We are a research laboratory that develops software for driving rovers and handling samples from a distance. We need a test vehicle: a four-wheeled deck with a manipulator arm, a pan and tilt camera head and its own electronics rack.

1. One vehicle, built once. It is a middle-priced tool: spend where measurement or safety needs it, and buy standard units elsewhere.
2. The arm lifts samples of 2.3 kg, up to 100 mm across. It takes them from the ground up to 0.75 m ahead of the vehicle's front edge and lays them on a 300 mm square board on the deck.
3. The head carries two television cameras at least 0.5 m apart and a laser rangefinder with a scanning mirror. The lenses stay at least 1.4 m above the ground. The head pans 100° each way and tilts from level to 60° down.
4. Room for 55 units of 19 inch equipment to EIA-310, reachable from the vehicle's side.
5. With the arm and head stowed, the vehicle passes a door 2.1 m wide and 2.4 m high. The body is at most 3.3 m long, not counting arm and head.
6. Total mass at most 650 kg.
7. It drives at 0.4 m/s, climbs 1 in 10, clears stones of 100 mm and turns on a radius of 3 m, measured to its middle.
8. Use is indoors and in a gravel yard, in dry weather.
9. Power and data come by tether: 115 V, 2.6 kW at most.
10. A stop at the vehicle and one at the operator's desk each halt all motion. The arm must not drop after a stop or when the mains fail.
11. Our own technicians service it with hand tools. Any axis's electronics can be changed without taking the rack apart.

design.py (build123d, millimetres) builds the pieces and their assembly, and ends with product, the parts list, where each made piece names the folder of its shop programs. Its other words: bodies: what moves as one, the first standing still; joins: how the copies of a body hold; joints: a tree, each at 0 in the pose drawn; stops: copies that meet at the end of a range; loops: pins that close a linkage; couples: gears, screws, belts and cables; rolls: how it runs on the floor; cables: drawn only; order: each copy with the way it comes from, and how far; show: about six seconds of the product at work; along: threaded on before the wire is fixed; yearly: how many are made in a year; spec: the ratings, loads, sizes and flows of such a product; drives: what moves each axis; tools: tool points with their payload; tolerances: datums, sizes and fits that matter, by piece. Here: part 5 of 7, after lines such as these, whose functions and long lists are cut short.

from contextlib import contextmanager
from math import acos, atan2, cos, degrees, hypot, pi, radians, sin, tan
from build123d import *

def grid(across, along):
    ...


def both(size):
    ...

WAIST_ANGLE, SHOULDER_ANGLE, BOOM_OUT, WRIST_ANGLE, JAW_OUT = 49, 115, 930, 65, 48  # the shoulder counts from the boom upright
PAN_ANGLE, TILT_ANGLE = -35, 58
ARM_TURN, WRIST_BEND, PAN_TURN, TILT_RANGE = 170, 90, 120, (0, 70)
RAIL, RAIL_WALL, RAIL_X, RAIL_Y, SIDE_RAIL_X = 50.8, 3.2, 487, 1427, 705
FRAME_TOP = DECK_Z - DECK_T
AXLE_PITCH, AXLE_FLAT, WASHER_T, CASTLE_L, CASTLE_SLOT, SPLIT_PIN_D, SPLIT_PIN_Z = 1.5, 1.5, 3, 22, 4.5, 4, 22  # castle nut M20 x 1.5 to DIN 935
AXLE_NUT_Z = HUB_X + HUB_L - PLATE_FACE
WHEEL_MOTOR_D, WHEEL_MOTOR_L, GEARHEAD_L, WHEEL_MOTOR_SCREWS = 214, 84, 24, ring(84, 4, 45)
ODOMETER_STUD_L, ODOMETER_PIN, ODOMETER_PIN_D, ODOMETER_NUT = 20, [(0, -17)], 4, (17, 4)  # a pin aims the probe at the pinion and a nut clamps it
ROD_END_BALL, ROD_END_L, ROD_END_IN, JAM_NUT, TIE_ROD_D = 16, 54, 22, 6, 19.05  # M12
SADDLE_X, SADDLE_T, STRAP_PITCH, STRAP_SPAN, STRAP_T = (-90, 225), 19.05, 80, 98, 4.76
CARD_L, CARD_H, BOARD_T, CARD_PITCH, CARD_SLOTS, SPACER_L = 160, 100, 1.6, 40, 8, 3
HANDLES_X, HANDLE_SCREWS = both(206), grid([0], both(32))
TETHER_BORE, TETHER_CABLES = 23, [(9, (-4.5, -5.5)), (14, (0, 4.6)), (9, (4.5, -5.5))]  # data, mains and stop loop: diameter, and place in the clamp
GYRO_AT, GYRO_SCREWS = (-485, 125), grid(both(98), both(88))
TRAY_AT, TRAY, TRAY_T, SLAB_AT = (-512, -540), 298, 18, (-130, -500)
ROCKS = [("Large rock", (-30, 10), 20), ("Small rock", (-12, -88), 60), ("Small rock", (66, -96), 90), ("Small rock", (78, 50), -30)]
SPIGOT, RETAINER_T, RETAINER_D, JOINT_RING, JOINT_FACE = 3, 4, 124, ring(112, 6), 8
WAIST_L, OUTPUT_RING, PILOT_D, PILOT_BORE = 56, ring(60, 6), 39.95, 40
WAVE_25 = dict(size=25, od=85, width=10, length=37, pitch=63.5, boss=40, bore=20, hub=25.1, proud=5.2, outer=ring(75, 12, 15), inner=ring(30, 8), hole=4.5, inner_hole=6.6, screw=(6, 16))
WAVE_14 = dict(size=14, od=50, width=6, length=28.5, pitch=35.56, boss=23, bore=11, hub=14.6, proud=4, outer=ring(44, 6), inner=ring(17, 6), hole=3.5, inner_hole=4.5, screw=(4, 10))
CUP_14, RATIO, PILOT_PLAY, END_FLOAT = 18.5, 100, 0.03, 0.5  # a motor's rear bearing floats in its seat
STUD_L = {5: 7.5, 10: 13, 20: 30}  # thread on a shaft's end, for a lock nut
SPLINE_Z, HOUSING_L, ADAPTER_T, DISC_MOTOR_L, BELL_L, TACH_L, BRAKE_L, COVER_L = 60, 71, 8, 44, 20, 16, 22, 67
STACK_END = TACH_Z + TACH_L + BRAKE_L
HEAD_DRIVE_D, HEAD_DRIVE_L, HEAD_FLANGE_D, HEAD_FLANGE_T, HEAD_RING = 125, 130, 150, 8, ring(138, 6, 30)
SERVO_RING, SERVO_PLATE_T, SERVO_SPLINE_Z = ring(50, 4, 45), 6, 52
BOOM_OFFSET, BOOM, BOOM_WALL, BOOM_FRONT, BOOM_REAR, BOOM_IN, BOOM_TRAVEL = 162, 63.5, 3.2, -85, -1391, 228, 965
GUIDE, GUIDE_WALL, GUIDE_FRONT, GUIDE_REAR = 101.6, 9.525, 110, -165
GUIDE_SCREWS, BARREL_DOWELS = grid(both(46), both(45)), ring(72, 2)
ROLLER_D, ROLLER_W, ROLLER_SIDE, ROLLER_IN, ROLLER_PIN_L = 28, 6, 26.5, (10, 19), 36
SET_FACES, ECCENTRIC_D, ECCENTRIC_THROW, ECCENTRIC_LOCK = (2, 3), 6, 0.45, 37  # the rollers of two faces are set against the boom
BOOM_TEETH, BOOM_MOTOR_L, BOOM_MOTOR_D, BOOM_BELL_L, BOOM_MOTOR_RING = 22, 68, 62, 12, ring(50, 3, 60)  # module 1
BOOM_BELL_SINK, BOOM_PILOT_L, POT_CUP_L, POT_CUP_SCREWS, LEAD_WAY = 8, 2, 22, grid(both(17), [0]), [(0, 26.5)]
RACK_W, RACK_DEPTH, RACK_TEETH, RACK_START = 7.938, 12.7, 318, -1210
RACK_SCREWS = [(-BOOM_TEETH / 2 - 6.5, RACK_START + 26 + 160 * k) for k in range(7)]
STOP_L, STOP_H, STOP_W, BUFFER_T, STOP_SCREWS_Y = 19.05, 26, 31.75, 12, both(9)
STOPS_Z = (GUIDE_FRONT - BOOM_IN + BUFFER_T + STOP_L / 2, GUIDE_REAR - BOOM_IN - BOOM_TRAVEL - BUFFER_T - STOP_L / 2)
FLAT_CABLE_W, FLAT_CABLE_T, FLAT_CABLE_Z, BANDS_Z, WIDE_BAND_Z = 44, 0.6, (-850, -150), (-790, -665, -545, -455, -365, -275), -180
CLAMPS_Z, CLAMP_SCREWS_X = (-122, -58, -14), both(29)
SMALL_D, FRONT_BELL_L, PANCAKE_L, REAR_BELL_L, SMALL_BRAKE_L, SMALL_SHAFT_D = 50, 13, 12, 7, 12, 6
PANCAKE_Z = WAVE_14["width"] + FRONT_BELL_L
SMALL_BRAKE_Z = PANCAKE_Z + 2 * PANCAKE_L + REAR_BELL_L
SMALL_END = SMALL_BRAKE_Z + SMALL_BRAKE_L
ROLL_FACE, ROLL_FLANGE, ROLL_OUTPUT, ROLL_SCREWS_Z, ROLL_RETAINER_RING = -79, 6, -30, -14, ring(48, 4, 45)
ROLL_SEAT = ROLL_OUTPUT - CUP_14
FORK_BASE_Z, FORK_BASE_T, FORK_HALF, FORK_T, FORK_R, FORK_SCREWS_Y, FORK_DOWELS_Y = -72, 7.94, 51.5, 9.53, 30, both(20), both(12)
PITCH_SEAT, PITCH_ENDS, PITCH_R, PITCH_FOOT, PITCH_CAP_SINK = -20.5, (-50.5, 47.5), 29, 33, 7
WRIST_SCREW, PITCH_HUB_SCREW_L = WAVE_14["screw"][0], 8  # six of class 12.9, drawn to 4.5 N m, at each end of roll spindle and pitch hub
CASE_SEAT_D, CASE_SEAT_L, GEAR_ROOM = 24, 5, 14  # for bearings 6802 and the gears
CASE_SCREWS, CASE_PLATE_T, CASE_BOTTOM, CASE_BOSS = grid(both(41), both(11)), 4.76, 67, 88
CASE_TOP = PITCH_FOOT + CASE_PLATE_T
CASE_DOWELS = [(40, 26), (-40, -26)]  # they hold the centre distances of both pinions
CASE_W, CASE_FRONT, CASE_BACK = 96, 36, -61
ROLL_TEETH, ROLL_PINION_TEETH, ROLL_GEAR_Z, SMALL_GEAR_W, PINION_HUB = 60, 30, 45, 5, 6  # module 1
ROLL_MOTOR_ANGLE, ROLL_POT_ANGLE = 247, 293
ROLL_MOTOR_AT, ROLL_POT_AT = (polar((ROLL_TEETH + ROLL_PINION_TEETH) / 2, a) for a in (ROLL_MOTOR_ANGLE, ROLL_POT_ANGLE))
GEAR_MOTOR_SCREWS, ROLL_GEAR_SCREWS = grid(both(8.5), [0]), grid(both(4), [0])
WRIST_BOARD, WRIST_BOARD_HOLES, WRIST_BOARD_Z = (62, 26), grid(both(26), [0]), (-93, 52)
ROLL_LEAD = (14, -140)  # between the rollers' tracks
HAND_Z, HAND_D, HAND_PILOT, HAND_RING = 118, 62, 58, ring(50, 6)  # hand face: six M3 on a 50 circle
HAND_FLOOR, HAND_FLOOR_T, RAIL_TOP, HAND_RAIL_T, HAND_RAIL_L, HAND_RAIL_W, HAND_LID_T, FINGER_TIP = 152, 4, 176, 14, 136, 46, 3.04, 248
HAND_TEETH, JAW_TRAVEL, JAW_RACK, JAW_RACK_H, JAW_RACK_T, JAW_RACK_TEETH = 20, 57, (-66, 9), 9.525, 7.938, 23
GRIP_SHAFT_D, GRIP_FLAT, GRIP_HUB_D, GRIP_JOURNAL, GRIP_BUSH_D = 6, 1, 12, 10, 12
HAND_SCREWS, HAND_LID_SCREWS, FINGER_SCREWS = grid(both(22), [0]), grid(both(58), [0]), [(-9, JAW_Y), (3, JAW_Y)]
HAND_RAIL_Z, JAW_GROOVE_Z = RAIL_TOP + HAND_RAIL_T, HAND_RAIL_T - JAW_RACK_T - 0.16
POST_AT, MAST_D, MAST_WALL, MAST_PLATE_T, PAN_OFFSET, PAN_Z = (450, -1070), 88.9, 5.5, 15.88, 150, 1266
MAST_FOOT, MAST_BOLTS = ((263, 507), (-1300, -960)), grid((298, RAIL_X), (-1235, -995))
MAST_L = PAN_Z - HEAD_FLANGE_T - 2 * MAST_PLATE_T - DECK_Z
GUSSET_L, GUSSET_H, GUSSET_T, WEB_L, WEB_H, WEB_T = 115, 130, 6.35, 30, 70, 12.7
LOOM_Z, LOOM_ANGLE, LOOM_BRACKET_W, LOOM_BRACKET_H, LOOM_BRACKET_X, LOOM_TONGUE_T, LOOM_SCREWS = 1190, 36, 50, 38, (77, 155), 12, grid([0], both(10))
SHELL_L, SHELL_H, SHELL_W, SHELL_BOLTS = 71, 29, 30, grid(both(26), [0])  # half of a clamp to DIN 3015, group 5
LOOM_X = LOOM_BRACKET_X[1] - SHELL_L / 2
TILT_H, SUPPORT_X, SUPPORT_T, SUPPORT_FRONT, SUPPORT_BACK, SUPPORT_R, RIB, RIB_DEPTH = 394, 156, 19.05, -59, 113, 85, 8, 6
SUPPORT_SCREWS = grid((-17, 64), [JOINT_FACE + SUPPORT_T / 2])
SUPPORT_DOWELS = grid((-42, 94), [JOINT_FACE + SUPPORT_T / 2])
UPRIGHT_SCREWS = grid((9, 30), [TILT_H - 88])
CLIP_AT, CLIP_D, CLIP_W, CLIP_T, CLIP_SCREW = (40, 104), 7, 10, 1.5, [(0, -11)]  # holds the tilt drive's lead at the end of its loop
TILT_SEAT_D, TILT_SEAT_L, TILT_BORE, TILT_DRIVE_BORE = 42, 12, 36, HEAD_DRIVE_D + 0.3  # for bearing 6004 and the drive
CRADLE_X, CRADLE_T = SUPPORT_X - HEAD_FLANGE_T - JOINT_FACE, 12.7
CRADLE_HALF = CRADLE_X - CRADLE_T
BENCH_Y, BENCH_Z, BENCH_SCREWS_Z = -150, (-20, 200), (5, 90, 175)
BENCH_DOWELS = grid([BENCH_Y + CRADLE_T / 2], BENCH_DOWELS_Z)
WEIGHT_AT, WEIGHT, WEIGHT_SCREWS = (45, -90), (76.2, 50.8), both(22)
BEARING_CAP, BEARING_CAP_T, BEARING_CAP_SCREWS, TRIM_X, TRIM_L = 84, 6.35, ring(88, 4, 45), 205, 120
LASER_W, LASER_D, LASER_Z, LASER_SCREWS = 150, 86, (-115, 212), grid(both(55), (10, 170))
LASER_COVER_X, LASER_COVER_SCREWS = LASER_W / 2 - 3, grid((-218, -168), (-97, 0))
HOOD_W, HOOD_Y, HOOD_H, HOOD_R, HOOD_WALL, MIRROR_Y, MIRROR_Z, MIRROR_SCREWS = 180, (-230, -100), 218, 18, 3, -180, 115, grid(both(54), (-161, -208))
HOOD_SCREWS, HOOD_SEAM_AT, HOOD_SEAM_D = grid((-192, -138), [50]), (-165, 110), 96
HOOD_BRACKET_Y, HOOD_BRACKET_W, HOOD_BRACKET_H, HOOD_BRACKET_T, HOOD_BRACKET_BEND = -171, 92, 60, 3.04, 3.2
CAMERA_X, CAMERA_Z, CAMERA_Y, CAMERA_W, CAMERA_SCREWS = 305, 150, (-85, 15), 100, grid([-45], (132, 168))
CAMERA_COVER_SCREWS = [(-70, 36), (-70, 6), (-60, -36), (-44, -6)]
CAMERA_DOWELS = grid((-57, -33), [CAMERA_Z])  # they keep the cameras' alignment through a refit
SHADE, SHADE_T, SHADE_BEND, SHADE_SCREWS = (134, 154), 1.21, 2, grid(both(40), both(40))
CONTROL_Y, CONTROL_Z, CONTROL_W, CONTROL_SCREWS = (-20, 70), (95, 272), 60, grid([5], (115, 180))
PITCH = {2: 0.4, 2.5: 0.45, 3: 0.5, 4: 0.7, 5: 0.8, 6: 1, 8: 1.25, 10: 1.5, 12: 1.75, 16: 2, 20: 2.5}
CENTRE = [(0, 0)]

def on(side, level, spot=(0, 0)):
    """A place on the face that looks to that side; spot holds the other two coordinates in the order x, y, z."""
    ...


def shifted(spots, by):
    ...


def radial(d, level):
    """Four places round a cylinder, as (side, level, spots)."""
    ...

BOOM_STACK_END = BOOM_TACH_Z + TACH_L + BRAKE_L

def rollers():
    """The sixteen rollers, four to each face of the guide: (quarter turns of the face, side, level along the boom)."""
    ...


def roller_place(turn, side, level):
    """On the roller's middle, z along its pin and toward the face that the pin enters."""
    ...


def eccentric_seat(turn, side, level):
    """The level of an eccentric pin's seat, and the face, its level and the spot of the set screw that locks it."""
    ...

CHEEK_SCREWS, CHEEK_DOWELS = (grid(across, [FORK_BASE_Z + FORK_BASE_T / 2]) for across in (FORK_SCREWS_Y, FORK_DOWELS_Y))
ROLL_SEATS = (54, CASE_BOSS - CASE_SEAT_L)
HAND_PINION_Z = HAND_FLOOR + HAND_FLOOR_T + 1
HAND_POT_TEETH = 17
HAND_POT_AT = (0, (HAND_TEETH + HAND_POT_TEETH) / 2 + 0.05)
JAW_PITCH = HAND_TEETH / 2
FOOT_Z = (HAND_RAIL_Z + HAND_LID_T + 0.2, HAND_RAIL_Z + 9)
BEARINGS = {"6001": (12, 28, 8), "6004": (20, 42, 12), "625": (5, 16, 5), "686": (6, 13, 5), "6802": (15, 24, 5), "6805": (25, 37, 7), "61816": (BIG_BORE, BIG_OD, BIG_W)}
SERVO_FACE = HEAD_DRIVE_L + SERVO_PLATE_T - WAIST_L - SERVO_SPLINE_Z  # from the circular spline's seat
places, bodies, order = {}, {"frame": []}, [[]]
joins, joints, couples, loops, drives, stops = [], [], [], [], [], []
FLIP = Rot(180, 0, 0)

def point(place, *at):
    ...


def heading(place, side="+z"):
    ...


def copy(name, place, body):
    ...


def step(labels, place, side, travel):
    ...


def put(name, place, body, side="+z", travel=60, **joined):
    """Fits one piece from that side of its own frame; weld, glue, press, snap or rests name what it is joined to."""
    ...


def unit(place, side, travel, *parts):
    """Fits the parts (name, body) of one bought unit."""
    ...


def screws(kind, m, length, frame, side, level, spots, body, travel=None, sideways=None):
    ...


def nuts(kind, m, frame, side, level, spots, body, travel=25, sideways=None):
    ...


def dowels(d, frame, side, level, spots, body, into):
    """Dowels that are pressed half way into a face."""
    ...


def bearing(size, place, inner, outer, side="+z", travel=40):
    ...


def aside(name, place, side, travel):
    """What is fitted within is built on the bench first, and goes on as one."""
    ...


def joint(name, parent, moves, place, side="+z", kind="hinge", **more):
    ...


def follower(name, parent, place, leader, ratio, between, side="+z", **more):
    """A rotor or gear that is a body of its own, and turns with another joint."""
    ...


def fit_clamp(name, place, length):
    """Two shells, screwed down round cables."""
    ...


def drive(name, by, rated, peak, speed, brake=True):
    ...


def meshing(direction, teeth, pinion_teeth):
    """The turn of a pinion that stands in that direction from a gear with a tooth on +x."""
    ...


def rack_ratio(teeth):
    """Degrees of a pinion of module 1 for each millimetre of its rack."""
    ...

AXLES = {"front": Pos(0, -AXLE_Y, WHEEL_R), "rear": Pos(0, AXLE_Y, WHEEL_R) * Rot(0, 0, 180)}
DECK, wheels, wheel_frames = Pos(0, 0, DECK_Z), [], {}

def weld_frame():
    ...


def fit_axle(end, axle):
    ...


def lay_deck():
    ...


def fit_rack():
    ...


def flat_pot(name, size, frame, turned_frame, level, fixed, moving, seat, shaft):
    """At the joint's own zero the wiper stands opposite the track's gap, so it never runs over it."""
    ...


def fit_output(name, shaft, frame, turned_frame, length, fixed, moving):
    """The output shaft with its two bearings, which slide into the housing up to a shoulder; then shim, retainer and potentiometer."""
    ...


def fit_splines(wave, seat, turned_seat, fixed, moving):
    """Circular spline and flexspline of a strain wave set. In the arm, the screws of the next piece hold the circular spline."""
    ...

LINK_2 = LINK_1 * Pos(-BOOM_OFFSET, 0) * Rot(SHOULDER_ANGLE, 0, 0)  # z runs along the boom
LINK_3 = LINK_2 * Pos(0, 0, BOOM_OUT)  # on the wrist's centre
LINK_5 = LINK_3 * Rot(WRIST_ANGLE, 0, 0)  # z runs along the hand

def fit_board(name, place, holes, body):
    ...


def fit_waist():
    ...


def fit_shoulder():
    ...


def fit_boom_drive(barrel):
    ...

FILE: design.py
def fit_small_stack(name, seat, fixed):
    """Wave generator, motor, tachometer and brake of a wrist drive, on their shaft."""
    rotor, at = f"{name} rotor", lambda z: seat * Pos(0, 0, z)
    with aside(f"{name} motor", seat, "+z", 90):
        put("Small shaft", seat, rotor)
        plug = put("Wave generator 14", seat, rotor, travel=72)
        put("Small spacer", at(WAVE_14["width"] + WAVE_14["proud"]), rotor)
        put("Front bell", at(WAVE_14["width"]), fixed, travel=66)
        bearing("686", at(PANCAKE_Z - 5), rotor, fixed, travel=60)
        pair = unit(at(PANCAKE_Z), "+z", 55, ("Pancake motor field", fixed), ("Pancake motor armature", rotor))
        unit(at(PANCAKE_Z + PANCAKE_L), "+z", 45, ("Small tachometer field", fixed), ("Small tachometer rotor", rotor))
        put("Rear bell", at(PANCAKE_Z + 2 * PANCAKE_L), fixed)
        bearing("686", at(SMALL_BRAKE_Z - 5), rotor, fixed)
        unit(at(SMALL_BRAKE_Z), "+z", 25, ("Small brake field", fixed), ("Small brake rotor", rotor))
        nuts("Lock nut", 5, seat, "+z", SMALL_END, CENTRE, rotor, 10)
    drive(name, pair, 7.8, 20, 68)
    return plug


def fit_roll_drive():
    frame = LINK_3 * Pos(0, 0, ROLL_FACE)
    seat = frame * Pos(0, 0, ROLL_SEAT) * FLIP
    with aside("wrist roll drive", frame, "+z", 130):
        put("Roll housing", frame, "boom")
        put("Nut plate", LINK_3 * Pos(BOOM_WALL - BOOM / 2, 0, STOPS_Z[0]), "boom", "-x", 20)
        with aside("wrist roll output", frame, "+z", 45):
            spindle = put("Roll spindle", frame, "wrist fork")
            bearing("6805", frame * Pos(0, 0, -8), "wrist fork", "boom")
            bearing("6805", frame * Pos(0, 0, -27), "wrist fork", "boom", "-z")
        retainer = put("Roll retainer", frame, "boom")
        screws("Sunk screw", 3, 8, frame, "+z", 3, ROLL_RETAINER_RING, "boom")
        flat_pot("wrist roll", "Small", frame, frame, 3, "boom", "wrist fork", retainer, spindle)
        cup = fit_splines(WAVE_14, seat, seat, "boom", "wrist fork")
        plug = fit_small_stack("wrist roll", seat, "boom")
        screws("Cap screw", 3, 70, seat, "+z", SMALL_END, WAVE_14["outer"], "boom")
    for face in radial(BOOM, ROLL_SCREWS_Z):
        if face[0] != "-x":
            screws("Button screw", 4, 8, frame, *face, "boom")
    joint("wrist roll", "boom", "wrist fork", frame, range=list(both(ARM_TURN)))
    follower("wrist roll rotor", "boom", frame, "wrist roll", -RATIO, [plug, cup], unit=True)


def fit_boom(frame, pinion, pair):
    body, spin = "boom guide", []
    with aside("boom in its guide", LINK_2, "-x", 60):
        guide = put("Boom guide", LINK_2, body)
        for k, roller in enumerate(rollers()):
            middle, name = LINK_2 * roller_place(*roller)[1], f"roller {k + 1}"
            with aside(name, LINK_2, "+z" if roller[2] > 0 else "-z", 45):
                inner, outer = bearing("625", middle * Pos(0, 0, -2.5), body, name)
                put("Roller tyre", middle, name, press=[outer])
                if roller[0] not in SET_FACES:
                    for turn in (Rot(), FLIP):
                        put("Roller spacer", middle * turn * Pos(0, 0, 2.5), body, travel=10)
                spin.append((name, middle))
            if roller[0] in SET_FACES:
                seat, end, level, lock = eccentric_seat(*roller)
                along, outward = Vector(heading(middle)), Vector(heading(LINK_2, end))
                pin = Plane(middle.position - outward * ECCENTRIC_THROW, x_dir=outward.cross(along), z_dir=along).location
                put("Eccentric pin", pin, body, travel=40, glue=[inner])  # with retaining compound
                length, top = (6, 16)[roller[0] % 2], 1 if level > 0 else -1
                screws("Set screw", 4, length, LINK_2, end, seat + top * (ECCENTRIC_D / 2 - 0.01 + length), [lock], body)
            else:
                put("Roller pin", middle * Pos(0, 0, GUIDE / 2 - ROLLER_SIDE - ROLLER_PIN_L), body, travel=40, press=[guide])
        with aside("boom", LINK_3, "+z", GUIDE_FRONT - BOOM_OUT - BOOM_REAR + 20):
            tube = put("Boom tube", LINK_3, "boom")
            rack = put("Boom rack", LINK_3 * Pos(BOOM / 2, -BOOM_TEETH / 2), "boom", "+x")
            screws("Sunk screw", 3, 12, LINK_3, "+x", BOOM / 2 + RACK_W, RACK_SCREWS, "boom")
            put("Grommet", LINK_3 * on("+y", BOOM / 2, ROLL_LEAD), "boom", travel=10, snap=[tube])
            top = LINK_3 * Pos(0, BOOM / 2)
            cable = put("Flat cable", top, "boom", "+y", glue=[tube])
            for name, z in [("Cable band", z) for z in BANDS_Z] + [("Wide cable band", WIDE_BAND_Z)]:
                put(name, top * Pos(0, 0, z), "boom", "+y", glue=[cable])
            fit_roll_drive()
            fit_board("Wrist board", LINK_3 * on("+y", BOOM / 2, (0, WRIST_BOARD_Z[0])), WRIST_BOARD_HOLES, "boom")
        step([copy("Boom sleeve", LINK_3 * on("+x", -BOOM / 2, spot), "boom") for spot in grid(STOP_SCREWS_Y, STOPS_Z[1:])], LINK_3, "-x", 70)
        for z, level, length, travel in zip(STOPS_Z, (-STOP_L / 2 - BUFFER_T, STOP_L / 2), (35, 100), (BOOM_IN - BOOM_OUT, BOOM_IN + BOOM_TRAVEL - BOOM_OUT)):
            stop = put("Boom stop", LINK_3 * Pos(-BOOM / 2, 0, z), "boom", "-x")
            screws("Cap screw", 6, length, LINK_3, "-x", -BOOM / 2 - STOP_H, grid(STOP_SCREWS_Y, [z]), "boom")
            stops.append({"joint": "boom", "at": travel, "between": [put("Boom buffer", LINK_3 * Pos(-BOOM / 2, 0, z + level), "boom", "-x", glue=[stop]), guide]})
        nuts("Lock nut", 6, LINK_3, "+x", BOOM / 2, grid(STOP_SCREWS_Y, STOPS_Z[1:]), "boom")
        put("Ribbon connector", LINK_2 * on("+y", GUIDE / 2), body, glue=[guide])
        for z in CLAMPS_Z:
            clamp = LINK_2 * on("+y", GUIDE / 2, (0, z))
            step([copy("Board spacer", clamp * Pos(x, 0), body) for x in CLAMP_SCREWS_X], clamp, "+z", 20)
            put("Cable clamp", clamp * Pos(0, 0, SPACER_L), body)
            screws("Cap screw", 3, 12, clamp, "+z", SPACER_L + STRAP_T, grid(CLAMP_SCREWS_X, [0]), body)
    screws("Cap screw", 5, 110, LINK_2, "-x", -GUIDE / 2, GUIDE_SCREWS, body)
    joint("boom", body, "boom", LINK_2, "+z", "slide", range=[stop["at"] for stop in stops])
    follower("boom pinion", body, frame, "boom", -rack_ratio(BOOM_TEETH), [pinion, rack])
    drive("boom", pair, 130, 270, 190)  # 1.6 N m on a radius of 11 at 90%
    for name, middle in spin:
        joint(name, body, name, middle)


def fit_gear_motor(name, frame, spun, body, rotor, floor):
    parts = [copy(name, frame, body), copy(f"{name} brake", frame, body), copy(f"{name} shaft", spun, rotor)]
    step(parts, frame, "-z", 70)
    screws("Cap screw", 2.5, 8, frame, "+z", floor, GEAR_MOTOR_SCREWS, body)
    return parts[::2]


def fit_pinion(name, place, rotor, screw=3, hub=11):
    pinion = put(name, place, rotor, travel=40)
    screws("Set screw", screw, 4, place, "+x", hub / 2, [(0, PINION_HUB / 2)], rotor)
    return pinion


def fit_hand():
    """One pinion runs between the racks of the two jaws, and turns the potentiometer's."""
    body, motor, pot = "hand", LINK_5 * Pos(0, 0, HAND_FLOOR), LINK_5 * Pos(*HAND_POT_AT, HAND_FLOOR)
    put("Hand body", LINK_5, body)
    pair = fit_gear_motor("Grip motor", motor, motor * Rot(0, 0, -90), body, "hand pinion", HAND_FLOOR_T)
    step([copy("Small potentiometer", pot, body), copy("Small potentiometer shaft", pot * Rot(0, 0, 90), "hand potentiometer")], pot, "-z", 60)
    pinion = fit_pinion("Hand pinion", motor * Pos(0, 0, HAND_PINION_Z - HAND_FLOOR) * Rot(0, 0, -90), "hand pinion", 4, GRIP_HUB_D)
    small = fit_pinion("Hand pot pinion", pot * Pos(0, 0, HAND_PINION_Z - HAND_FLOOR) * Rot(0, 0, 90), "hand potentiometer")
    put("Hand rail", LINK_5 * Pos(0, 0, RAIL_TOP), body)
    jaws = {"first jaw": LINK_5 * Pos(JAW_OUT, 0), "second jaw": LINK_5 * Rot(0, 0, 180) * Pos(JAW_OUT, 0)}
    racks = [put("Jaw rack", jaw * Pos(0, JAW_PITCH, HAND_RAIL_Z - 0.08 - JAW_RACK_T), name) for name, jaw in jaws.items()]
    with aside("hand lid", LINK_5, "+z", 60):
        lid = put("Hand lid", LINK_5 * Pos(0, 0, HAND_RAIL_Z), body)
        put("Pinion bush", LINK_5 * Pos(0, 0, HAND_RAIL_Z), body, travel=10, press=[lid])
    screws("Sunk screw", 4, 25, LINK_5, "+z", HAND_RAIL_Z + HAND_LID_T, HAND_SCREWS, body)
    screws("Sunk screw", 3, 8, LINK_5, "+z", HAND_RAIL_Z + HAND_LID_T, HAND_LID_SCREWS, body)
    for name, jaw in jaws.items():
        finger = put("Finger", jaw, name)
        screws("Cap screw", 3, 16, jaw, "+z", FOOT_Z[1], FINGER_SCREWS, name)
        put("Finger pad", jaw * Pos(0, 0, FINGER_TIP) * on("+x", 0), name, "-z", 20, glue=[finger])
    joint("grip", body, "first jaw", jaws["first jaw"] * Pos(0, JAW_PITCH, HAND_RAIL_Z), "+x", "slide", range=[-JAW_OUT, JAW_TRAVEL - JAW_OUT])
    joint("second jaw", body, "second jaw", jaws["second jaw"] * Pos(0, JAW_PITCH, HAND_RAIL_Z), "+x", "slide", range=[-JAW_OUT, JAW_TRAVEL - JAW_OUT])
    follower("hand pinion", body, motor, "grip", -rack_ratio(HAND_TEETH), [pinion, racks[0]])
    couples.append({"follows": "second jaw", "drive": "hand pinion", "ratio": -1 / rack_ratio(HAND_TEETH), "between": [racks[1], pinion]})
    follower("hand potentiometer", body, pot, "hand pinion", -HAND_TEETH / HAND_POT_TEETH, [small, pinion])
    drive("grip", pair, 140, 200, 15)  # 2 N m on a radius of 10 at 70%, which is 70 N at each jaw


def fit_hand_roll():
    body, pinions = "pitch link", {}
    with aside("hand roll drive", LINK_5, "+z", 90):
        put("Case plate", LINK_5 * Pos(0, 0, PITCH_FOOT), body)
        for rotor, at, angle in (("hand roll pinion", ROLL_MOTOR_AT, ROLL_MOTOR_ANGLE), ("hand roll potentiometer", ROLL_POT_AT, ROLL_POT_ANGLE)):
            frame = LINK_5 * Pos(*at, PITCH_FOOT)
            spun = frame * meshing(angle, ROLL_TEETH, ROLL_PINION_TEETH) * Rot(0, 0, -96)
            if at == ROLL_MOTOR_AT:
                drive("hand roll", fit_gear_motor("Gear motor", frame, spun, body, rotor, CASE_PLATE_T), 1.4, 3, 90)
            else:
                step([copy("Small potentiometer", frame, body), copy("Small potentiometer shaft", spun, rotor)], frame, "-z", 30)
            pinions[rotor] = frame, fit_pinion("Roll pinion", spun * Pos(0, 0, ROLL_GEAR_Z - PINION_HUB - PITCH_FOOT), rotor)
    with aside("gear case with hand", LINK_5, "+z", 40):
        dowels(4, LINK_5, "-z", CASE_TOP, CASE_DOWELS, body, put("Gear case", LINK_5, body))
        bearing("6802", LINK_5 * Pos(0, 0, ROLL_SEATS[0]), "hand", body, "-z")
        put("Spindle spacer", LINK_5 * Pos(0, 0, ROLL_SEATS[0] + CASE_SEAT_L), "hand")
        bearing("6802", LINK_5 * Pos(0, 0, ROLL_SEATS[1]), "hand", body)
        with aside("hand", LINK_5, "+z", 50):
            fit_hand()
            put("Hand spindle", LINK_5, "hand", "-z")
            screws("Cap screw", 3, 12, LINK_5, "-z", HAND_Z - 6, HAND_RING, "hand")
        gear = put("Roll gear", LINK_5 * Pos(0, 0, ROLL_GEAR_Z), "hand", "-z")
        screws("Cap screw", 3, 12, LINK_5, "-z", ROLL_GEAR_Z, ROLL_GEAR_SCREWS, "hand")
    screws("Cap screw", 3, 40, LINK_5, "+z", CASE_BOTTOM, CASE_SCREWS, body, sideways="outside")
    fit_board("Wrist board", LINK_5 * on("+y", CASE_FRONT, (0, WRIST_BOARD_Z[1])), WRIST_BOARD_HOLES, body)
    joint("hand roll", body, "hand", LINK_5 * Pos(0, 0, HAND_Z), range=list(both(ARM_TURN)))
    for rotor, (frame, pinion) in pinions.items():
        follower(rotor, body, frame, "hand roll", -ROLL_TEETH / ROLL_PINION_TEETH, [pinion, gear])


def fit_wrist():
    fork, body = "wrist fork", "pitch link"
    across, barrel, left = LINK_3 * on("+x", 0), LINK_5 * on("+x", 0), LINK_3 * Rot(0, 0, 180) * on("+x", FORK_HALF)
    seat, right = Pos(0, 0, PITCH_SEAT), across * Pos(0, 0, FORK_HALF)
    with aside("fork base", LINK_3, "+z", 60):
        base = put("Fork base", LINK_3 * Pos(0, 0, FORK_BASE_Z), fork)
        for face in (left, right):
            dowels(4, face, "+z", 0, CHEEK_DOWELS, fork, base)
    screws("Cap screw", WRIST_SCREW, 16, LINK_3, "+z", FORK_BASE_Z + FORK_BASE_T, WAVE_14["inner"], fork)
    put("Hub cheek", left, fork)
    screws("Cap screw", 4, 16, left, "+z", FORK_T, CHEEK_SCREWS, fork)
    with aside("pitch link", across, "+z", 130):
        put("Pitch housing", barrel, body)
        bearing("6805", barrel * Pos(0, 0, PITCH_ENDS[0]), fork, body, "-z")
        put("Pitch hub", across * Pos(0, 0, -FORK_HALF), fork, "-z")
        cup = fit_splines(dict(WAVE_14, screw=(WRIST_SCREW, PITCH_HUB_SCREW_L)), barrel * seat, across * seat, body, fork)
        plug = fit_small_stack("wrist pitch", barrel * seat, body)
        cap = put("Pitch cap", barrel * seat * Pos(0, 0, SMALL_END), body)
        screws("Cap screw", 3, 70, barrel, "+z", FORK_HALF - 1 - PITCH_CAP_SINK, WAVE_14["outer"], body)
        fit_hand_roll()
    screws("Cap screw", WRIST_SCREW, 16, left, "+z", FORK_T, WAVE_14["inner"], fork)
    bearing("6805", right, body, fork)
    cheek = put("Bearing cheek", right, fork)
    screws("Cap screw", 4, 16, right, "+z", FORK_T, CHEEK_SCREWS, fork)
    flat_pot("wrist pitch", "Small", across, barrel, FORK_HALF + FORK_T, fork, body, cheek, cap)
    joint("wrist pitch", fork, body, across, range=[-WRIST_BEND - WRIST_ANGLE, WRIST_BEND - WRIST_ANGLE])
    follower("wrist pitch rotor", body, across, "wrist pitch", RATIO, [plug, cup], unit=True)

# ---------------------------------------------------------------- assembly: mast and head
PAN = Pos(POST_AT[0], POST_AT[1] - PAN_OFFSET, PAN_Z)
HEAD = PAN * Rot(0, 0, PAN_ANGLE)
SIGHT = HEAD * Pos(0, 0, TILT_H) * Rot(TILT_ANGLE, 0, 0)
LEAD_CLIP = HEAD * Pos(*CLIP_AT, JOINT_FACE + SUPPORT_T)
LOOM_BRACKET = Pos(*POST_AT, LOOM_Z) * Rot(0, 0, LOOM_ANGLE)
LOOM_CLAMP = LOOM_BRACKET * on("-y", LOOM_BRACKET_W / 2 - LOOM_TONGUE_T - SHELL_H, (LOOM_X, 0))


def fit_head_drive(name, frame, turned_frame, fixed, moving):
    rotor, seat = f"{name} rotor", Pos(0, 0, -WAIST_L - SERVO_SPLINE_Z) * FLIP
    plate = frame * Pos(0, 0, -HEAD_DRIVE_L) * FLIP
    with aside(f"{name} drive", frame, "+z", HEAD_DRIVE_L + 210):
        put("Head drive housing", frame, fixed)
        fit_output(name, "Joint spindle", frame, turned_frame, WAIST_L, fixed, moving)
        cup = fit_splines(WAVE_25, frame * seat, turned_frame * seat, fixed, moving)
        with aside(f"{name} servo", plate, "+z", 50):
            parts = unit(plate * Pos(0, 0, SERVO_PLATE_T), "+z", 50, ("Servo brake", fixed), ("Servo tachometer", fixed), ("Servo motor", fixed), ("Servo shaft", rotor))
            put("Servo plate", plate, fixed, "-z")
            screws("Sunk screw", 4, 16, plate, "-z", -3, SERVO_RING, fixed)
            plug = put("Wave generator 25", frame * seat, rotor, "-z")
            nuts("Lock nut", 10, frame * seat, "-z", 0, CENTRE, rotor)
        screws("Cap screw", 5, 12, plate, "+z", SERVO_PLATE_T, JOINT_RING, fixed)
    screws("Cap screw", 5, 20, frame, "+z", 0, HEAD_RING, fixed)
    follower(rotor, fixed, frame, name, -RATIO, [plug, cup], unit=True)
    drive(name, [parts[0], parts[3]], 40, 70, 30)


def fit_mast():
    base = DECK * Pos(*POST_AT, MAST_PLATE_T)
    with aside("mast", DECK, "+z", 60):
        foot = put("Mast foot", DECK, "frame")
        post = put("Mast post", base * Rot(0, 0, LOOM_ANGLE), "frame", weld=[foot])
        for turn in (180, 270):
            put("Mast gusset", base * Rot(0, 0, turn) * Pos(MAST_D / 2, GUSSET_T / 2) * Rot(90, 0, 0), "frame", "+x", weld=[foot, post])
        head = put("Mast head", PAN * Pos(0, 0, -HEAD_FLANGE_T - MAST_PLATE_T), "frame", weld=[post])
        put("Mast web", base * Rot(0, 0, 270) * Pos(MAST_D / 2, WEB_T / 2, MAST_L) * Rot(90, 0, 0), "frame", "+x", weld=[head, post])
    screws("Bolt", 8, 50, DECK, "+z", MAST_PLATE_T, MAST_BOLTS[:2], "frame")
    screws("Bolt", 8, 110, DECK, "+z", MAST_PLATE_T, MAST_BOLTS[2:], "frame")
    for bolt, side in zip(MAST_BOLTS[2:], ("+x", "+y")):
        nuts("Lock nut", 8, Pos(), "-z", FRAME_TOP - RAIL, [bolt], "frame", 20, side)
    put("Loom bracket", LOOM_BRACKET, "frame", "+x")
    screws("Sunk screw", 6, 40, LOOM_BRACKET, "+x", LOOM_BRACKET_X[0], LOOM_SCREWS, "frame")
    fit_clamp("Loom clamp", LOOM_CLAMP, 70)
    fit_head_drive("pan", PAN, HEAD, "frame", "head support")
    joint("pan", "frame", "head support", PAN, range=[-PAN_TURN - PAN_ANGLE, PAN_TURN - PAN_ANGLE])


def fit_camera(way):
    """On the cradle's side toward +x (1) or -x (-1)."""
    body, outer, inner = "cradle", "-+"[way > 0] + "x", "+-"[way > 0] + "x"
    camera, end = SIGHT * Pos(way * CAMERA_X, 0, CAMERA_Z), way * (CAMERA_X - CAMERA_W / 2)
    with aside(f"camera arm {outer}", SIGHT, outer, 60):
        arm = put("Camera arm", SIGHT * Pos(way * CRADLE_X, CAMERA_SCREWS[0][0], CAMERA_Z) * Rot(0, 0, 90 - 90 * way), body, "+x")
        dowels(4, SIGHT, inner, way * CRADLE_X, CAMERA_DOWELS, body, arm)
        dowels(4, SIGHT, outer, end, CAMERA_DOWELS[:1], body, arm)
        put("Diamond pin", SIGHT * on(outer, end, CAMERA_DOWELS[1]), body, travel=8, press=[arm])
    step([copy("Camera", camera, body), copy("Camera lens", camera * on("-y", CAMERA_Y[0]), body)], camera, outer, 60)
    screws("Cap screw", 6, 140, SIGHT, inner, way * CRADLE_HALF, CAMERA_SCREWS, body)
    screws("Button screw", 3, 6, camera, outer, way * (CAMERA_W / 2 - 2), CAMERA_COVER_SCREWS, body)
    put("Lens shade", camera * on("-y", CAMERA_Y[0]), body)
    screws("Cap screw", 3, 8, camera, "-y", CAMERA_Y[0] - SHADE_T, SHADE_SCREWS, body)
    unit(SIGHT * Pos(way * (CRADLE_HALF - CONTROL_W / 2), 0), inner, 40, ("Camera control", body), ("Camera control panel", body))
    screws("Cap screw", 5, 20, SIGHT, outer, way * CRADLE_X, CONTROL_SCREWS, body)


def fit_laser():
    body, bench, hood = "cradle", SIGHT * on("-y", BENCH_Y + CRADLE_T), SIGHT * Pos(0, 0, LASER_Z[1])
    base = hood * Pos(0, MIRROR_Y, HOOD_BRACKET_T)
    with aside("laser", SIGHT, "+x", 60):
        plate = put("Laser bench", bench, body)
        for side, level in zip(("-x", "+x"), both(CRADLE_HALF)):
            dowels(4, SIGHT, side, level, BENCH_DOWELS, body, plate)
        put("Rangefinder", SIGHT, body, "-y")
        for side, level in zip(("-x", "+x"), both(LASER_COVER_X)):
            screws("Button screw", 4, 8, SIGHT, side, level, LASER_COVER_SCREWS, body)
        screws("Cap screw", 6, 25, bench, "-z", 0, LASER_SCREWS, body)
        put("Hood bracket", hood * Pos(0, HOOD_BRACKET_Y), body)
        glass = base * Pos(0, 0, MIRROR_Z) * Rot(-45, 0, 0)
        parts = step([copy("Mirror base", base, body), copy("Mirror gimbal", base, "mirror gimbal"), copy("Mirror", glass, "mirror")], base, "+z", 70)
        screws("Cap screw", 4, 16, base, "+z", 5, shifted(MIRROR_SCREWS, (0, -MIRROR_Y)), body)
        put("Mirror hood", hood, body, "+y", 140)
        for side, level in zip(("-x", "+x"), both(HOOD_W / 2)):
            screws("Button screw", 3, 6, hood, side, level, HOOD_SCREWS, body)
    for name, parent, moves, place, side, by in (("beam azimuth", body, "mirror gimbal", base, "+z", parts[:2]), ("beam elevation", "mirror gimbal", "mirror", glass, "+x", parts[1:])):
        joint(name, parent, moves, place, side, range=[-15, 15])
        drive(name, by, 0.1, 0.15, 100, brake=False)


def close_cradle(side, level):
    screws("Cap screw", 5, 20, SIGHT, side, level, grid([BENCH_Y + CRADLE_T / 2], BENCH_SCREWS_Z), "cradle")
    screws("Sunk screw", 8, 25, SIGHT, side, level, shifted(grid(WEIGHT_SCREWS, [0]), WEIGHT_AT), "cradle")


def fit_head():
    support, body = "head support", "cradle"
    with aside("support base", HEAD, "+z", 60):
        base = put("Support base", HEAD * Pos(0, 0, JOINT_FACE), support)
        for side, level in zip(("-x", "+x"), both(SUPPORT_X)):
            dowels(8, HEAD, side, level, SUPPORT_DOWELS, support, base)
    screws("Sunk screw", 6, 30, HEAD, "+z", JOINT_FACE + SUPPORT_T, OUTPUT_RING, support)
    put("Lead clip", LEAD_CLIP, support)
    screws("Button screw", 4, 12, LEAD_CLIP, "+z", 2 * CLIP_T, CLIP_SCREW, support)
    put("Drive upright", HEAD * on("+x", -SUPPORT_X - SUPPORT_T), support, "-z")
    screws("Cap screw", 8, 35, HEAD, "-x", -SUPPORT_X - SUPPORT_T, SUPPORT_SCREWS, support)
    face, axis = HEAD_FLANGE_T - SUPPORT_X, HEAD * on("+x", 0, (0, TILT_H))
    fit_head_drive("tilt", axis * Pos(0, 0, face), SIGHT * on("+x", face), support, body)
    for way, name, level in ((-1, "Far", -CRADLE_X), (1, "Near", CRADLE_HALF)):
        with aside(f"{name.lower()} side", SIGHT, "+x", 60):
            put(f"{name} cradle", SIGHT * on("+x", level), body)
            fit_camera(way)
            if way > 0:
                put("Trunnion", SIGHT * on("+x", CRADLE_X), body)
                screws("Sunk screw", 6, 25, SIGHT, "-x", CRADLE_HALF, OUTPUT_RING, body)
            else:
                fit_laser()
                put("Counterweight", SIGHT * Pos(0, *WEIGHT_AT), body, "+x")
                close_cradle("-x", -CRADLE_X)
        if way < 0:
            screws("Sunk screw", 6, 25, SIGHT, "+x", -CRADLE_HALF, OUTPUT_RING, body, 280)
    close_cradle("+x", CRADLE_X)
    outside = SUPPORT_X + SUPPORT_T
    put("Bearing upright", HEAD * on("+x", SUPPORT_X), support, travel=70)
    screws("Cap screw", 8, 35, HEAD, "+x", outside, SUPPORT_SCREWS, support)
    screws("Button screw", 4, 8, HEAD, "+x", outside, UPRIGHT_SCREWS, support)
    bearing("6004", axis * Pos(0, 0, outside - TILT_SEAT_L), body, support, travel=60)
    cap = axis * Pos(0, 0, outside) * Rot(0, 0, TILT_ANGLE)
    put("Bearing cap", cap, support, travel=50)
    screws("Cap screw", 5, 20, cap, "+z", BEARING_CAP_T, BEARING_CAP_SCREWS, support)
    put("Sighting post", HEAD * Pos(SUPPORT_X + SUPPORT_T / 2, 0, TILT_H + 62), support)
    put("Trim rod", SIGHT * Pos(TRIM_X, 0, 10), body, "-z", 30)
    put("Trim weight", SIGHT * Pos(TRIM_X, 0, 8 - TRIM_L) * Plane((0, 0, 0), x_dir=(0, 0, 1), z_dir=(0, -1, 0)).location, body, "-x", 30)
    joint("tilt", support, body, axis, range=[limit - TILT_ANGLE for limit in TILT_RANGE])


def load_deck(front, middle):
    gyro = DECK * Pos(GYRO_AT)
    put("Gyrocompass", gyro, "frame")
    step([copy("Wood screw 5x30", gyro * Pos(*spot, 10), "frame") for spot in GYRO_SCREWS], gyro, "+z", 32)
    tray = put("Sample tray", DECK * Pos(TRAY_AT), "frame", rests=[front, middle])
    for name, at, turn in ROCKS:
        put(name, DECK * Pos(TRAY_AT) * Pos(*at, TRAY_T) * Rot(0, 0, turn), "frame", rests=[tray])
    put("Rock slab", DECK * Pos(SLAB_AT), "frame", rests=[front, middle])


weld_frame()
for axle_end, axle_place in AXLES.items():
    fit_axle(axle_end, axle_place)
deck_panels = lay_deck()
fit_rack()
fit_mast()
fit_head()
fit_waist()
fit_boom(*fit_boom_drive(fit_shoulder()))
fit_wrist()
load_deck(*deck_panels)

# ---------------------------------------------------------------- product
AL, SHEET_AL, STEEL, STAINLESS = "aluminium 6061-T6", "aluminium 5052-H32", "mild steel S235", "stainless steel 303"
BRIGHT, OLIVE, TEAL, GREEN, BLACK = "aluminium", "#5f7f2a anodised aluminium", "#24585c anodised aluminium", "#2f5a48 anodised aluminium", "#1c1c20 anodised aluminium"
FRAME_GREY, DARK_GREY, BEIGE, PANEL_GREY, BLACK_PAINT = "#b4b9c6 paint", "#58565c paint", "#e6d6bf paint", "#a9abb5 paint", "#17171a paint"
MADE = {
    (AL, FRAME_GREY): ["Long rail", "Mast rail", "End rail", "Cross member", "Outrigger", "Side rail", "Riser", "Axle beam", "Backing plate", "Channel saddle"],
    (SHEET_AL, FRAME_GREY): ["Loom hanger"],
    (SHEET_AL, BRIGHT): ["Steering channel", "Hood bracket"],
    (AL, BRIGHT): ["Kingpin block", "Knuckle yoke", "Wheel hub", "Hub cap", "Actuator anchor", "Channel strap", "Odometer bracket", "Lead bar", "Loom bracket",
                   "Lower card guide", "Upper card guide", "Bearing retainer",
                   "Joint spindle", "Waist spindle", "Shoulder barrel", "Motor adapter", "Motor bell", "Boom bell", "Potentiometer cup", "Front bell", "Rear bell", "Roll retainer", "Roll spindle", "Fork base",
                   "Spindle spacer", "Hand spindle", "Finger", "Sighting post", "Trunnion", "Boom stop"],
    ("steel C45", "blackened steel"): ["Kingpin", "Pivot sleeve", "Stub axle", "Wheel gear", "Wheel pinion", "Boom rack", "Jaw rack"],
    (STEEL, "zinc steel"): ["Steering arm", "Tie rod", "Trim weight", "Frame sleeve", "Girt sleeve", "Deck sleeve", "Boom sleeve", "Nut plate"],
    ("alloy steel 42CrMo4", "blackened steel"): ["Eccentric pin"],
    (AL, DARK_GREY): ["Wheel drum", "Back plate"],
    (SHEET_AL, DARK_GREY): ["Gear guard", "Pinion guard"],
    (STAINLESS, "stainless steel"): ["Motor shaft", "Shaft spacer", "Small shaft", "Small spacer", "Pitch hub"],
    ("stainless steel 304", "stainless steel"): ["Bearing shim"],
    ("stainless steel 420", "stainless steel"): ["Pinion shaft"],
    ("brass C360", "brass"): ["Roll pinion", "Roll gear", "Hand pinion", "Hand pot pinion"],
    ("plywood", "teak"): ["Front deck", "Middle deck", "Rear deck"],
    ("beech", BLACK_PAINT): ["End lipping", "Wheel lipping", "Slant lipping", "Side lipping"],
    ("beech", "beech"): ["Tether bar"],
    (AL, BEIGE): ["Rack post", "Switch post", "Front girt", "Side girt", "First bay strip", "Second bay strip", "Chassis angle"],
    (SHEET_AL, BEIGE): ["Top skin", "Side skin", "Rear skin"],
    (SHEET_AL, "#4f86c0 paint"): ["Header strip", "Arm module front"],
    (SHEET_AL, PANEL_GREY): ["Low blank", "Middle blank", "Top blank", "Stop panel", "Switch panel", "Tether panel", "Cage panel", "Drive module front"],
    ("FR4", "#3f8f68 plastic"): ["Amplifier board", "Shoulder board"],
    ("FR4", "#e8e6df plastic"): ["Wrist board"],
    (AL, OLIVE): ["Pedestal foot", "Pedestal tube", "Waist housing", "Turntable", "Shoulder block", "Shoulder lid", "Gear housing", "Brake cover", "Barrel cap"],
    (AL, TEAL): ["Hub cheek", "Bearing cheek", "Pitch housing", "Pitch cap", "Case plate", "Gear case", "Hand body", "Hand rail", "Hand lid"],
    (AL, GREEN): ["Head drive housing"],
    (AL, BLACK): ["Boom guide", "Boom tube", "Roll housing", "Servo plate", "Support base", "Bearing upright", "Drive upright", "Bearing cap", "Near cradle", "Far cradle", "Laser bench", "Camera arm"],
    (SHEET_AL, "#2c2c32 anodised aluminium"): ["Lens shade"],
    (AL, BLACK_PAINT): ["Mast foot", "Mast post", "Mast gusset", "Mast web", "Mast head"],
    (STEEL, BLACK_PAINT): ["Counterweight"],
    ("phenolic laminate", "#8a4a26 plastic"): ["Roller tyre"],
    ("ABS", "white plastic"): ["Cable clamp"],
    ("rubber NBR", "black rubber"): ["Boom buffer", "Finger pad"],
    ("PA12", "white plastic"): ["Mirror hood"],
}
FASTENERS = {"Cap screw": "ISO4762", "Button screw": "ISO7380", "Sunk screw": "ISO10642", "Set screw": "ISO4026", "Bolt": "ISO4017", "Lock nut": "ISO10511", "Thin nut": "ISO4035", "Wood screw": "WOOD",
             "Dowel": "ISO2338"}
pieces = {name: {"folder": name.lower().replace(" ", "_"), "material": material, "finish": finish} for (material, finish), names in MADE.items() for name in names}
pieces["Arm module front"]["folder"] = pieces["Drive module front"]["folder"] = "module_front"
pieces["First bay strip"]["folder"] = pieces["Second bay strip"]["folder"] = "panel_strip"
pieces["Middle blank"]["folder"] = pieces["Top blank"]["folder"] = "tall_blank"
pieces |= {name: {"bought": f"{FASTENERS[kind]} {size}"} for name in places for kind, _, size in [name.rpartition(" ")] if kind in FASTENERS}
pieces |= {f"Bearing {size} {part} ring": {"bought": f"BEARING {size}"} for size in BEARINGS if size != "61816" for part in ("inner", "outer")}
pieces |= {"Pivot washer": {"bought": "ISO7089 M12"}, "Roller pin": {"bought": f"ISO2338 5x{ROLLER_PIN_L}"}, "Trim rod": {"bought": f"ROD M8x{TRIM_L}"}}


def thread(d, side, level, spots, length, male=False, pitch=None):
    """Threads that run into a piece from one of its faces."""
    return [{"male": male, "d": d, "pitch": pitch or PITCH[d], "from": point(on(side, level, s), 0, 0, 0), "to": point(on(side, level, s), 0, 0, -length)} for s in spots]


def buy(title, *parts, material="steel"):
    """A bought unit and its parts: (name, finish, grams) and their threads, if any."""
    for name, finish, grams, *threads in parts:
        pieces[name] = {"bought": title, "material": material, "finish": finish, "grams": grams, **({"threads": sum(threads, [])} if threads else {})}


def stud(d, level, length, pitch=None):
    return thread(d, "+z", level, CENTRE, length, True, pitch)


PANEL_THREAD, POT_BUSH = stud(22, 0, 14, 1), stud(6, 4, 4)
buy("thin-section ball bearing 61816, 80 x 100 x 10", ("Bearing 61816 inner ring", "steel", 60), ("Bearing 61816 outer ring", "steel", 90))
buy("wheel bearing, taper rollers, ISO 355 size 30206", ("Wheel bearing cone", "steel", 150), ("Wheel bearing cup", "steel", 80))
buy("flanged bronze bush 20 x 26 x 20", ("Kingpin bush", "bronze", 40), material="sintered bronze")
buy("hardened axle washer 20 x 38 x 3, with a flat in its hole", ("Axle washer", "zinc steel", 19))
buy("castle nut M20 x 1.5, DIN 935", ("Castle nut", "zinc steel", 70, thread(20, "-z", 0, CENTRE, CASTLE_L, pitch=AXLE_PITCH)))
buy("split pin 4 x 40, ISO 1234", ("Split pin", "zinc steel", 4))
pieces["Split pin"]["set"] = True
buy("rod end M12, male, ISO 12240-4", ("Rod end", "zinc steel", 75, thread(12, "+x", ROD_END_L, CENTRE, 38, True)), ("Rod end ball", "steel", 26))
buy("steel disc wheel 4J x 15, offset 45, with tyre 5.20-15", ("Rim", "#202024 paint", 6200))
buy("steel disc wheel 4J x 15, offset 45, with tyre 5.20-15", ("Tyre", "#2b2a2e rubber", 6500), material="rubber")
buy("snap-in tyre valve", ("Tyre valve", "chrome", 12), material="brass")
buy("pancake gear motor 28 V 200 W, 50 to 1, 28 N m, with tachometer and spring-applied brake", ("Wheel motor", "#c9c3b6 anodised aluminium", 7800, thread(8, "+z", 0, WHEEL_MOTOR_SCREWS, 18)), ("Wheel motor shaft", "steel", 170))
buy("linear actuator 28 V 70 W, 2500 N, stroke 125, self-locking, with potentiometer", ("Steering actuator", "#8c8f96 paint", 3000), ("Steering actuator rod", "chrome", 700))
buy("gear tooth sensor 5 V, with a locating pin", ("Odometer", BRIGHT, 145, stud(12, 0, ODOMETER_STUD_L, 1)))
buy("sensor nut M12 x 1, 17 across flats", ("Odometer nut", "zinc steel", 4, thread(12, "-z", 0, CENTRE, ODOMETER_NUT[1], pitch=1)))
# Wave generators and frameless rotors are ordered with a flat in their bores; eight M8 hold the largest flexspline by friction, 330 N m against the brake's 170.
for wave_size, rating, weights in ((32, "137 N m, output holes 8 x 9", (450, 175, 265)), (25, "67 N m, output holes 8 x 6.6", (210, 84, 126)), (14, "7.8 N m, output holes 6 x 4.5", (45, 18, 27))):
    buy(f"strain wave reducer, cup component set {wave_size}, 100 to 1, {rating}",
        *((f"{part} {wave_size}", "steel", grams) for part, grams in zip(("Circular spline", "Flexspline", "Wave generator"), weights)))
buy("printed-circuit disc motor kit 28 V 180 W, 1.5 N m", ("Disc motor field", "#a67c4a paint", 2600), ("Disc motor armature", "copper", 140))
buy("frameless DC torque motor 28 V 70 W, 1.6 N m", ("Boom motor field", "steel", 680), ("Boom motor armature", "copper", 500))
buy("frameless DC pancake motor 28 V 15 W, 0.11 N m", ("Pancake motor field", "steel", 60), ("Pancake motor armature", "copper", 45))
buy("frameless DC tachometer 58 mm, 15 V", ("Tachometer field", "steel", 110), ("Tachometer rotor", "copper", 80))
buy("frameless DC tachometer 50 mm, 15 V", ("Small tachometer field", "steel", 60), ("Small tachometer rotor", "copper", 45))
buy("electromagnetic brake 28 V 6 W, 1.7 N m, holds while powered", ("Brake field", "zinc steel", 200, thread(3, "+z", BRAKE_L, POT_CUP_SCREWS, 10)), ("Brake rotor", "steel", 50))
buy("electromagnetic brake 28 V 4 W, 0.28 N m, holds while powered", ("Small brake field", "zinc steel", 80), ("Small brake rotor", "steel", 16))
buy("conductive plastic potentiometer element 100 mm, 5 kilohm, 355 degrees", ("Large potentiometer track", "black plastic", 5), ("Large potentiometer wiper", "brass", 6), material="plastic")
buy("conductive plastic potentiometer element 40 mm, 5 kilohm, 355 degrees", ("Small potentiometer track", "black plastic", 2), ("Small potentiometer wiper", "brass", 2), material="plastic")
buy("potentiometer 15 turns, 5 kilohm", ("Boom potentiometer", "#2a4f9a plastic", 12, POT_BUSH), ("Boom potentiometer shaft", "steel", 3), material="brass")
buy("potentiometer 5 turns, 5 kilohm", ("Small potentiometer", "#2a4f9a plastic", 9, POT_BUSH), ("Small potentiometer shaft", "steel", 2), material="brass")
buy("planetary gear motor 22 mm, 28 V 6 W, 0.75 N m, with brake", ("Gear motor", "steel", 80, thread(2.5, "+z", 0, GEAR_MOTOR_SCREWS, 6)), ("Gear motor brake", "black plastic", 16), ("Gear motor shaft", "steel", 2))
buy("planetary gear motor 22 mm, 28 V 8 W, 2 N m at 14 rpm, with brake", ("Grip motor", "steel", 95, thread(2.5, "+z", 0, GEAR_MOTOR_SCREWS, 6)), ("Grip motor brake", "black plastic", 16),
    ("Grip motor shaft", "steel", 5))
buy("sintered bronze bush 10 x 12 x 3", ("Pinion bush", "bronze", 0.8), material="sintered bronze")
buy("diamond locating pin 4 x 12, hardened, with press-in shank", ("Diamond pin", "steel", 1))
buy("spacer ring 5 x 8 x 1.2", ("Roller spacer", "steel", 0.3))
buy("DC servo motor 28 V 90 W, 0.55 N m, with tachometer and spring-applied brake", ("Servo brake", BLACK_PAINT, 700, thread(4, "-z", 0, SERVO_RING, 10)), ("Servo tachometer", BRIGHT, 350),
    ("Servo motor", "#4a1414 paint", 1000), ("Servo shaft", "steel", 80, thread(10, "-z", -SERVO_FACE - STUD_L[10], CENTRE, STUD_L[10] + 0.8, True)))
for instrument, title, finish, grams in (("Brake supply", "rack power supply 4U, 115 V to 28 V 10 A, with fuses and a fused standby battery", "#b9b6b8 paint", 18000),
                                         ("Signal supply", "rack power supply 2U, 115 V to 5 V 12 A and twice 15 V 3 A, with fuses", PANEL_GREY, 9000),
                                         ("Data link", "rack line driver 1U, 50 deep, 5 V", "#b4b0ac paint", 1200), ("Fan tray", "rack fan tray 1U, three guarded fans, 115 V 45 W", "#4c4c55 paint", 3500),
                                         ("Heading readout", "rack gyrocompass readout 2U, 115 V", BLACK_PAINT, 6000),
                                         ("Motor supply", "rack power supply 4U, 115 V to 28 V 60 A, limited to 50 A, with contactor, breaker, braking resistor, a fused 10 A mains outlet and a fused 5 A auxiliary output, of which a fused 1 A branch runs over a contact of the contactor", PANEL_GREY, 30000),
                                         ("Logic chassis", "rack interface chassis 10U, 5 V, with converters, counters, pulse outputs, video input and watchdog relay", "#c8c6c4 paint", 14000)):
    buy(title, (instrument, finish, grams))
for name, title, finish, grams in (("Small knob", "push-on knob 16 mm for a 6 mm shaft", "black plastic", 3), ("Large knob", "push-on knob 26 mm for a 6 mm shaft", "black plastic", 8),
                                   ("Short ribbon cable", "ribbon cable 40 way, 480 long, with plugs", "#d5d8e6 plastic", 60),
                                   ("Long ribbon cable", "ribbon cable 40 way, 530 long, with plugs", "#d5d8e6 plastic", 65), ("Board spacer", "nylon spacer 3.2 x 6 x 3", "white plastic", 0.1),
                                   ("Flat cable", "flat flexible cable 40 way, 28 V", "#c98e68 plastic", 45), ("Cable band", "adhesive cable strap 8 mm", "black plastic", 0.2),
                                   ("Ribbon connector", "ribbon connector 40 way, keyed, with plug and adhesive base", "black plastic", 9),
                                   ("Wide cable band", "adhesive cable strap 40 mm", "black plastic", 1)):
    buy(title, (name, finish, grams), material="plastic")
for name, title, finish, grams in (("Panel meter", "panel meter 22 mm, 30 V", "#d8d8dc plastic", 45), ("Selector switch", "selector switch 22 mm, 250 V 10 A", "black plastic", 60),
                                   ("Pilot lamp", "pilot lamp 22 mm, 28 V 1 W", "#b03424 plastic", 25), ("Stop button", "emergency stop button 22 mm, latching, two break contacts, 250 V 10 A", "#b03424 plastic", 80),
                                   ("Mains inlet", "circular mains inlet, 3 poles, keyed, earth first, with plug and cord grip, 250 V 30 A", BRIGHT, 90),
                                   ("Tether socket", "circular data connector, 19 poles, keyed, with plug and cord grip, 50 V", BRIGHT, 70),
                                   ("Stop loop socket", "circular connector, 4 poles, keyed, with plug and cord grip, 50 V 5 A", BRIGHT, 55), ("Ribbon reel", "ribbon cable reel, panel mounted", "#d5d8e6 plastic", 160)):
    buy(title, (name, finish, grams, PANEL_THREAD), material="plastic")
buy("snap-in indicator lamp 10 mm, 28 V 0.5 W", ("Post lamp", "#b03424 plastic", 3), material="plastic")
buy("snap-in push switch 20 mm, momentary, 28 V 3 A", ("Start switch", "black plastic", 12), material="plastic")
buy("safety relay 28 V 2 W for rail TH 35, two channels, monitored manual reset, three make contacts of 6 A", ("Safety relay", "#e0b820 plastic", 260), material="plastic")
buy("on-delay timer relay 28 V 1 W for rail TH 35, set to 1 s, contact 6 A", ("Precharge timer", "#b5aaa8 plastic", 130), material="plastic")
buy("wire-wound resistor 10 ohm, aluminium housed, size HS50", ("Precharge resistor", "#c9a53c anodised aluminium", 32), material="aluminium")
buy("top hat rail TH 35 x 7.5, IEC 60715, 130 long", ("Hat rail", "zinc steel", 46))
buy("covered fuse block 32 V, bars of 100 A on M6 studs, 8 ways, each with a 15 A and a 2 A blade fuse, and two end ways with blades of 1 A and 5 A", ("Fuse block", "black plastic", 450), material="plastic")
buy("rack panel handle, centres 64, M4", ("Panel handle", "chrome", 20, thread(4, "-z", 0, HANDLE_SCREWS, 12)), material="aluminium")
buy("panel ring nut M22 x 1", ("Panel nut", "black plastic", 3, thread(22, "+z", 6, CENTRE, 6, pitch=1)), material="plastic")
buy("knurled thumb screw M3 x 6", ("Thumb screw", "chrome", 6, stud(3, 0, 6)))
buy("toothed lock washer M5, DIN 6798", ("Toothed washer", "zinc steel", 0.3))
buy("insulated earth lug M5 for 4 mm2", ("Earth lug", "tin", 1.6), material="copper")
buy("push-in grommet with a tapered lip, hole 12, bore 8", ("Grommet", "black rubber", 1), material="rubber")
buy("push-in grommet with a tapered lip, hole 12, bore 8, for a wall of 6.4", ("Long grommet", "black rubber", 1.2), material="rubber")
buy("directional gyrocompass 115 V 40 W", ("Gyrocompass", "#2a2b22 paint", 7500))
buy("cable clamp shell, DIN 3015 group 5, bore 38", ("Loom clamp", "black plastic", 30), material="polypropylene")
buy(f"cable clamp shell, DIN 3015 group 5, bore {TETHER_BORE}", ("Tether clamp", "black plastic", 40), material="polypropylene")
buy("nylon P-clip for a 7 mm lead, M4", ("Lead clip", "black plastic", 1), material="plastic")
buy("large washer M6, ISO 7093", ("Deck washer", "zinc steel", 2.8))
buy("pulsed laser rangefinder 28 V 20 W", ("Rangefinder", "#2c2c32 paint", 4200, thread(6, "+y", BENCH_Y, LASER_SCREWS, 14), thread(4, "+z", LASER_Z[1], MIRROR_SCREWS, 12),
    *(thread(4, side, level, LASER_COVER_SCREWS, 10) for side, level in zip(("-x", "+x"), both(LASER_COVER_X)))), material="aluminium")
buy("two-axis scanning mirror 28 V 6 W, with stepper motors and built-in drivers for step and direction", ("Mirror base", BLACK, 380), ("Mirror gimbal", BLACK, 260), ("Mirror", "chrome", 90), material="aluminium")
buy("solid-state television camera 12 V 5 W with 50 mm lens", ("Camera", "#26262c paint", 950, thread(3, "-y", CAMERA_Y[0], SHADE_SCREWS, 9),
    *(thread(6, side, level, shifted(CAMERA_SCREWS, (0, -CAMERA_Z)), 16) for side, level in zip(("-x", "+x"), both(CAMERA_W / 2))),
    *(thread(3, side, level, CAMERA_COVER_SCREWS, 8) for side, level in zip(("-x", "+x"), both(CAMERA_W / 2 - 2)))),
    ("Camera lens", BLACK, 200), material="aluminium")
buy("camera control unit 28 V 17 W, which feeds its camera", ("Camera control", "#6b4a5e paint", 900, *(thread(5, side, level, CONTROL_SCREWS, 12) for side, level in zip(("-x", "+x"), both(CONTROL_W / 2)))),
    ("Camera control panel", BRIGHT, 120), material="aluminium")
buy("sample board, 300 square", ("Sample tray", "#d9ac5c paint", 1000), material="plywood")
buy("sample rock, 110 mm", ("Large rock", "#d6cdc4 paint", 1500), material="stone")
buy("sample rock, 70 mm", ("Small rock", "#d6cdc4 paint", 280), material="stone")
buy("sample slab of conglomerate", ("Rock slab", "#73645c paint", 4500), material="stone")
for name in ("Sample tray", "Large rock", "Small rock", "Rock slab"):
    pieces[name]["prop"] = True
pieces["Stub axle"]["threads"] = stud(20, AXLE_NUT_Z + STUD_L[20], STUD_L[20], AXLE_PITCH)
for name, size, root in (("Motor shaft", 10, STACK_END), ("Pinion shaft", 10, BOOM_STACK_END), ("Small shaft", 5, SMALL_END)):
    pieces[name]["threads"] = stud(size, root + STUD_L[size], STUD_L[size])
pieces["Sighting post"]["threads"] = stud(8, -3, 8)
pieces["Bearing upright"]["threads"] = thread(8, "+y", TILT_H + 62, [(0, SUPPORT_T / 2)], 14)
# These pairs are lined up and screwed together, and their dowel holes are then reamed through the first into the second
tolerances = {"together": [["Case plate", "Gear case"], ["Steering arm", "Knuckle yoke"], ["Barrel cap", "Shoulder barrel"], ["Barrel cap", "Boom guide"]]}


# ---------------------------------------------------------------- electrics
# Mains, 115 V 25 A: tether of 3 x 4 mm2 > mains inlet > 3 x 4 mm2 > breaker in the motor supply > its outlet, fused 10 A > cords of 1 and 1.5 mm2
#   to brake supply, signal supply, both fan trays, heading readout and gyrocompass.
# Earth, 4 mm2: mains inlet > screw on the tether panel > screw on the rack > screw under the frame. Each instrument's case is earthed by its cord.
# Motor rail, 28 V, limited to 50 A: motor supply > its contactor > 16 mm2 to the studs of each cage's fuse block > a 15 A fuse and a 2.5 mm2 lead to each amplifier's J1.
#   The fuse blocks' end ways take the thin wires: 1 A for the pilot lamp, 1 A for the meters on the brake rail, 5 A for the precharge lead.
# Brake rail, 28 V 10 A: brake supply with its standby battery, which stays on in a stop > both fuse blocks > a 2 A fuse and a core to each J1.
#   Its return: each amplifier's 0 V core > the fuse block's 0 V bar > a lead of 2.5 mm2 from that bar's stud to the brake supply's minus.
#   The arm's brakes hold while they are powered. They lie on their amplifiers' HOLD outputs, which are live unless the axis runs.
#   Each amplifier reports BRAKE_OK while the rail reaches it through fuses, lead and coil. Without it the logic chassis keeps the servos on and parks the arm.
#   The arm is laid on the deck before the brake supply is switched off, or one of its amplifiers is pulled.
#   Wheels, pan and tilt have spring-applied brakes. They lie on the LIFT outputs, which are live only while the axis runs.
# An axis runs only while its ENABLE line, the STOP_OK line and the motor rail are all up; a line that is unplugged counts as down.
# Auxiliary rail, 28 V 5 A: motor supply, fused, ahead of the contactor > the stop loop, and the head's dark loom > rangefinder
#   and the two camera controls, which give their cameras 12 V.
# Mirror feed, 28 V 1 A: auxiliary rail, fused > a contact of its own on the contactor, apart from the motor rail and the charge on its amplifiers
#   > a core of the head's dark loom > mirror with its stepper drivers. It is dead in a stop.
# Stop loop, two channels: safety relay > stop button > operator's stop button, by the tether's stop loop socket > watchdog relay in the logic chassis > safety relay.
#   Any of the three drops the relay. It stays down until the loop is whole, the contactor has opened, and the momentary start switch is pressed and let go.
#   First contact: auxiliary rail > 10 ohm precharge resistor > motor rail. The 16 mF on the amplifiers fill at 2.8 A, which is 0.18 A a card, in 0.8 s.
#   Second contact: timer, 1 s > contactor, which closes on a step of 4 V at most.
#   Third contact, in series with the contactor's auxiliary contact: STOP_OK, which the logic chassis hands on to every amplifier by wire. Its fall clears every ENABLE.
# Signal rails, 5 V 12 A and twice 15 V 3 A: signal supply > data link and logic chassis > a 12-core cable to each amplifier's J3, with 0 V and 5 V.
# Each drive's lead has two plugs: J4 for motor and brake; J5 for 5 V, 0 V, potentiometer, tachometer and odometer, which J3 passes to the logic chassis.
# The head's white loom takes video, range, and the mirror's step and direction lines straight to the logic chassis.
# Fuses on the amplifiers, which the current limits stay under: waist, shoulder and wheels 15 A; pan, tilt, boom and steering 7.5 A; wrist roll and pitch 2 A; hand roll and grip 1 A.
# Motor cores: 1.5 mm2 behind 15 A, 0.75 mm2 behind 7.5 A, else 0.25 mm2, as for the brakes. The motors of waist and shoulder have a 7 mm lead of two cores to themselves,
#   beside a screened 5 mm one for brake and sensors; a wheel's lead is 10 mm, and the boom drive's nine cores make 6 mm.
# First cage, one amplifier each: waist, shoulder, boom, wrist roll, wrist pitch, hand roll, grip, and a spare. The waist has its own leads.
#   The rest go by the arm looms to the shoulder board; from there two leads to the shoulder, one to the boom drive, and the ribbon to the two wrist boards.
# Second cage: four wheels, two steering actuators, pan and tilt, each by its own lead.
cables, HERE = [], Pos()
WHITE, GREY, DARK, COPPER, EARTH = "#e6e0d8 plastic", "#b5aaa8 plastic", "black rubber", "#c98e68 plastic", "green and yellow plastic"
RED, BLUE, PALE_BLUE = "#b03424 plastic", "#2a4f9a plastic", "#cfe0f4 plastic"
UNDER_Z = FRAME_TOP - RAIL - 17  # between frame and axle beams
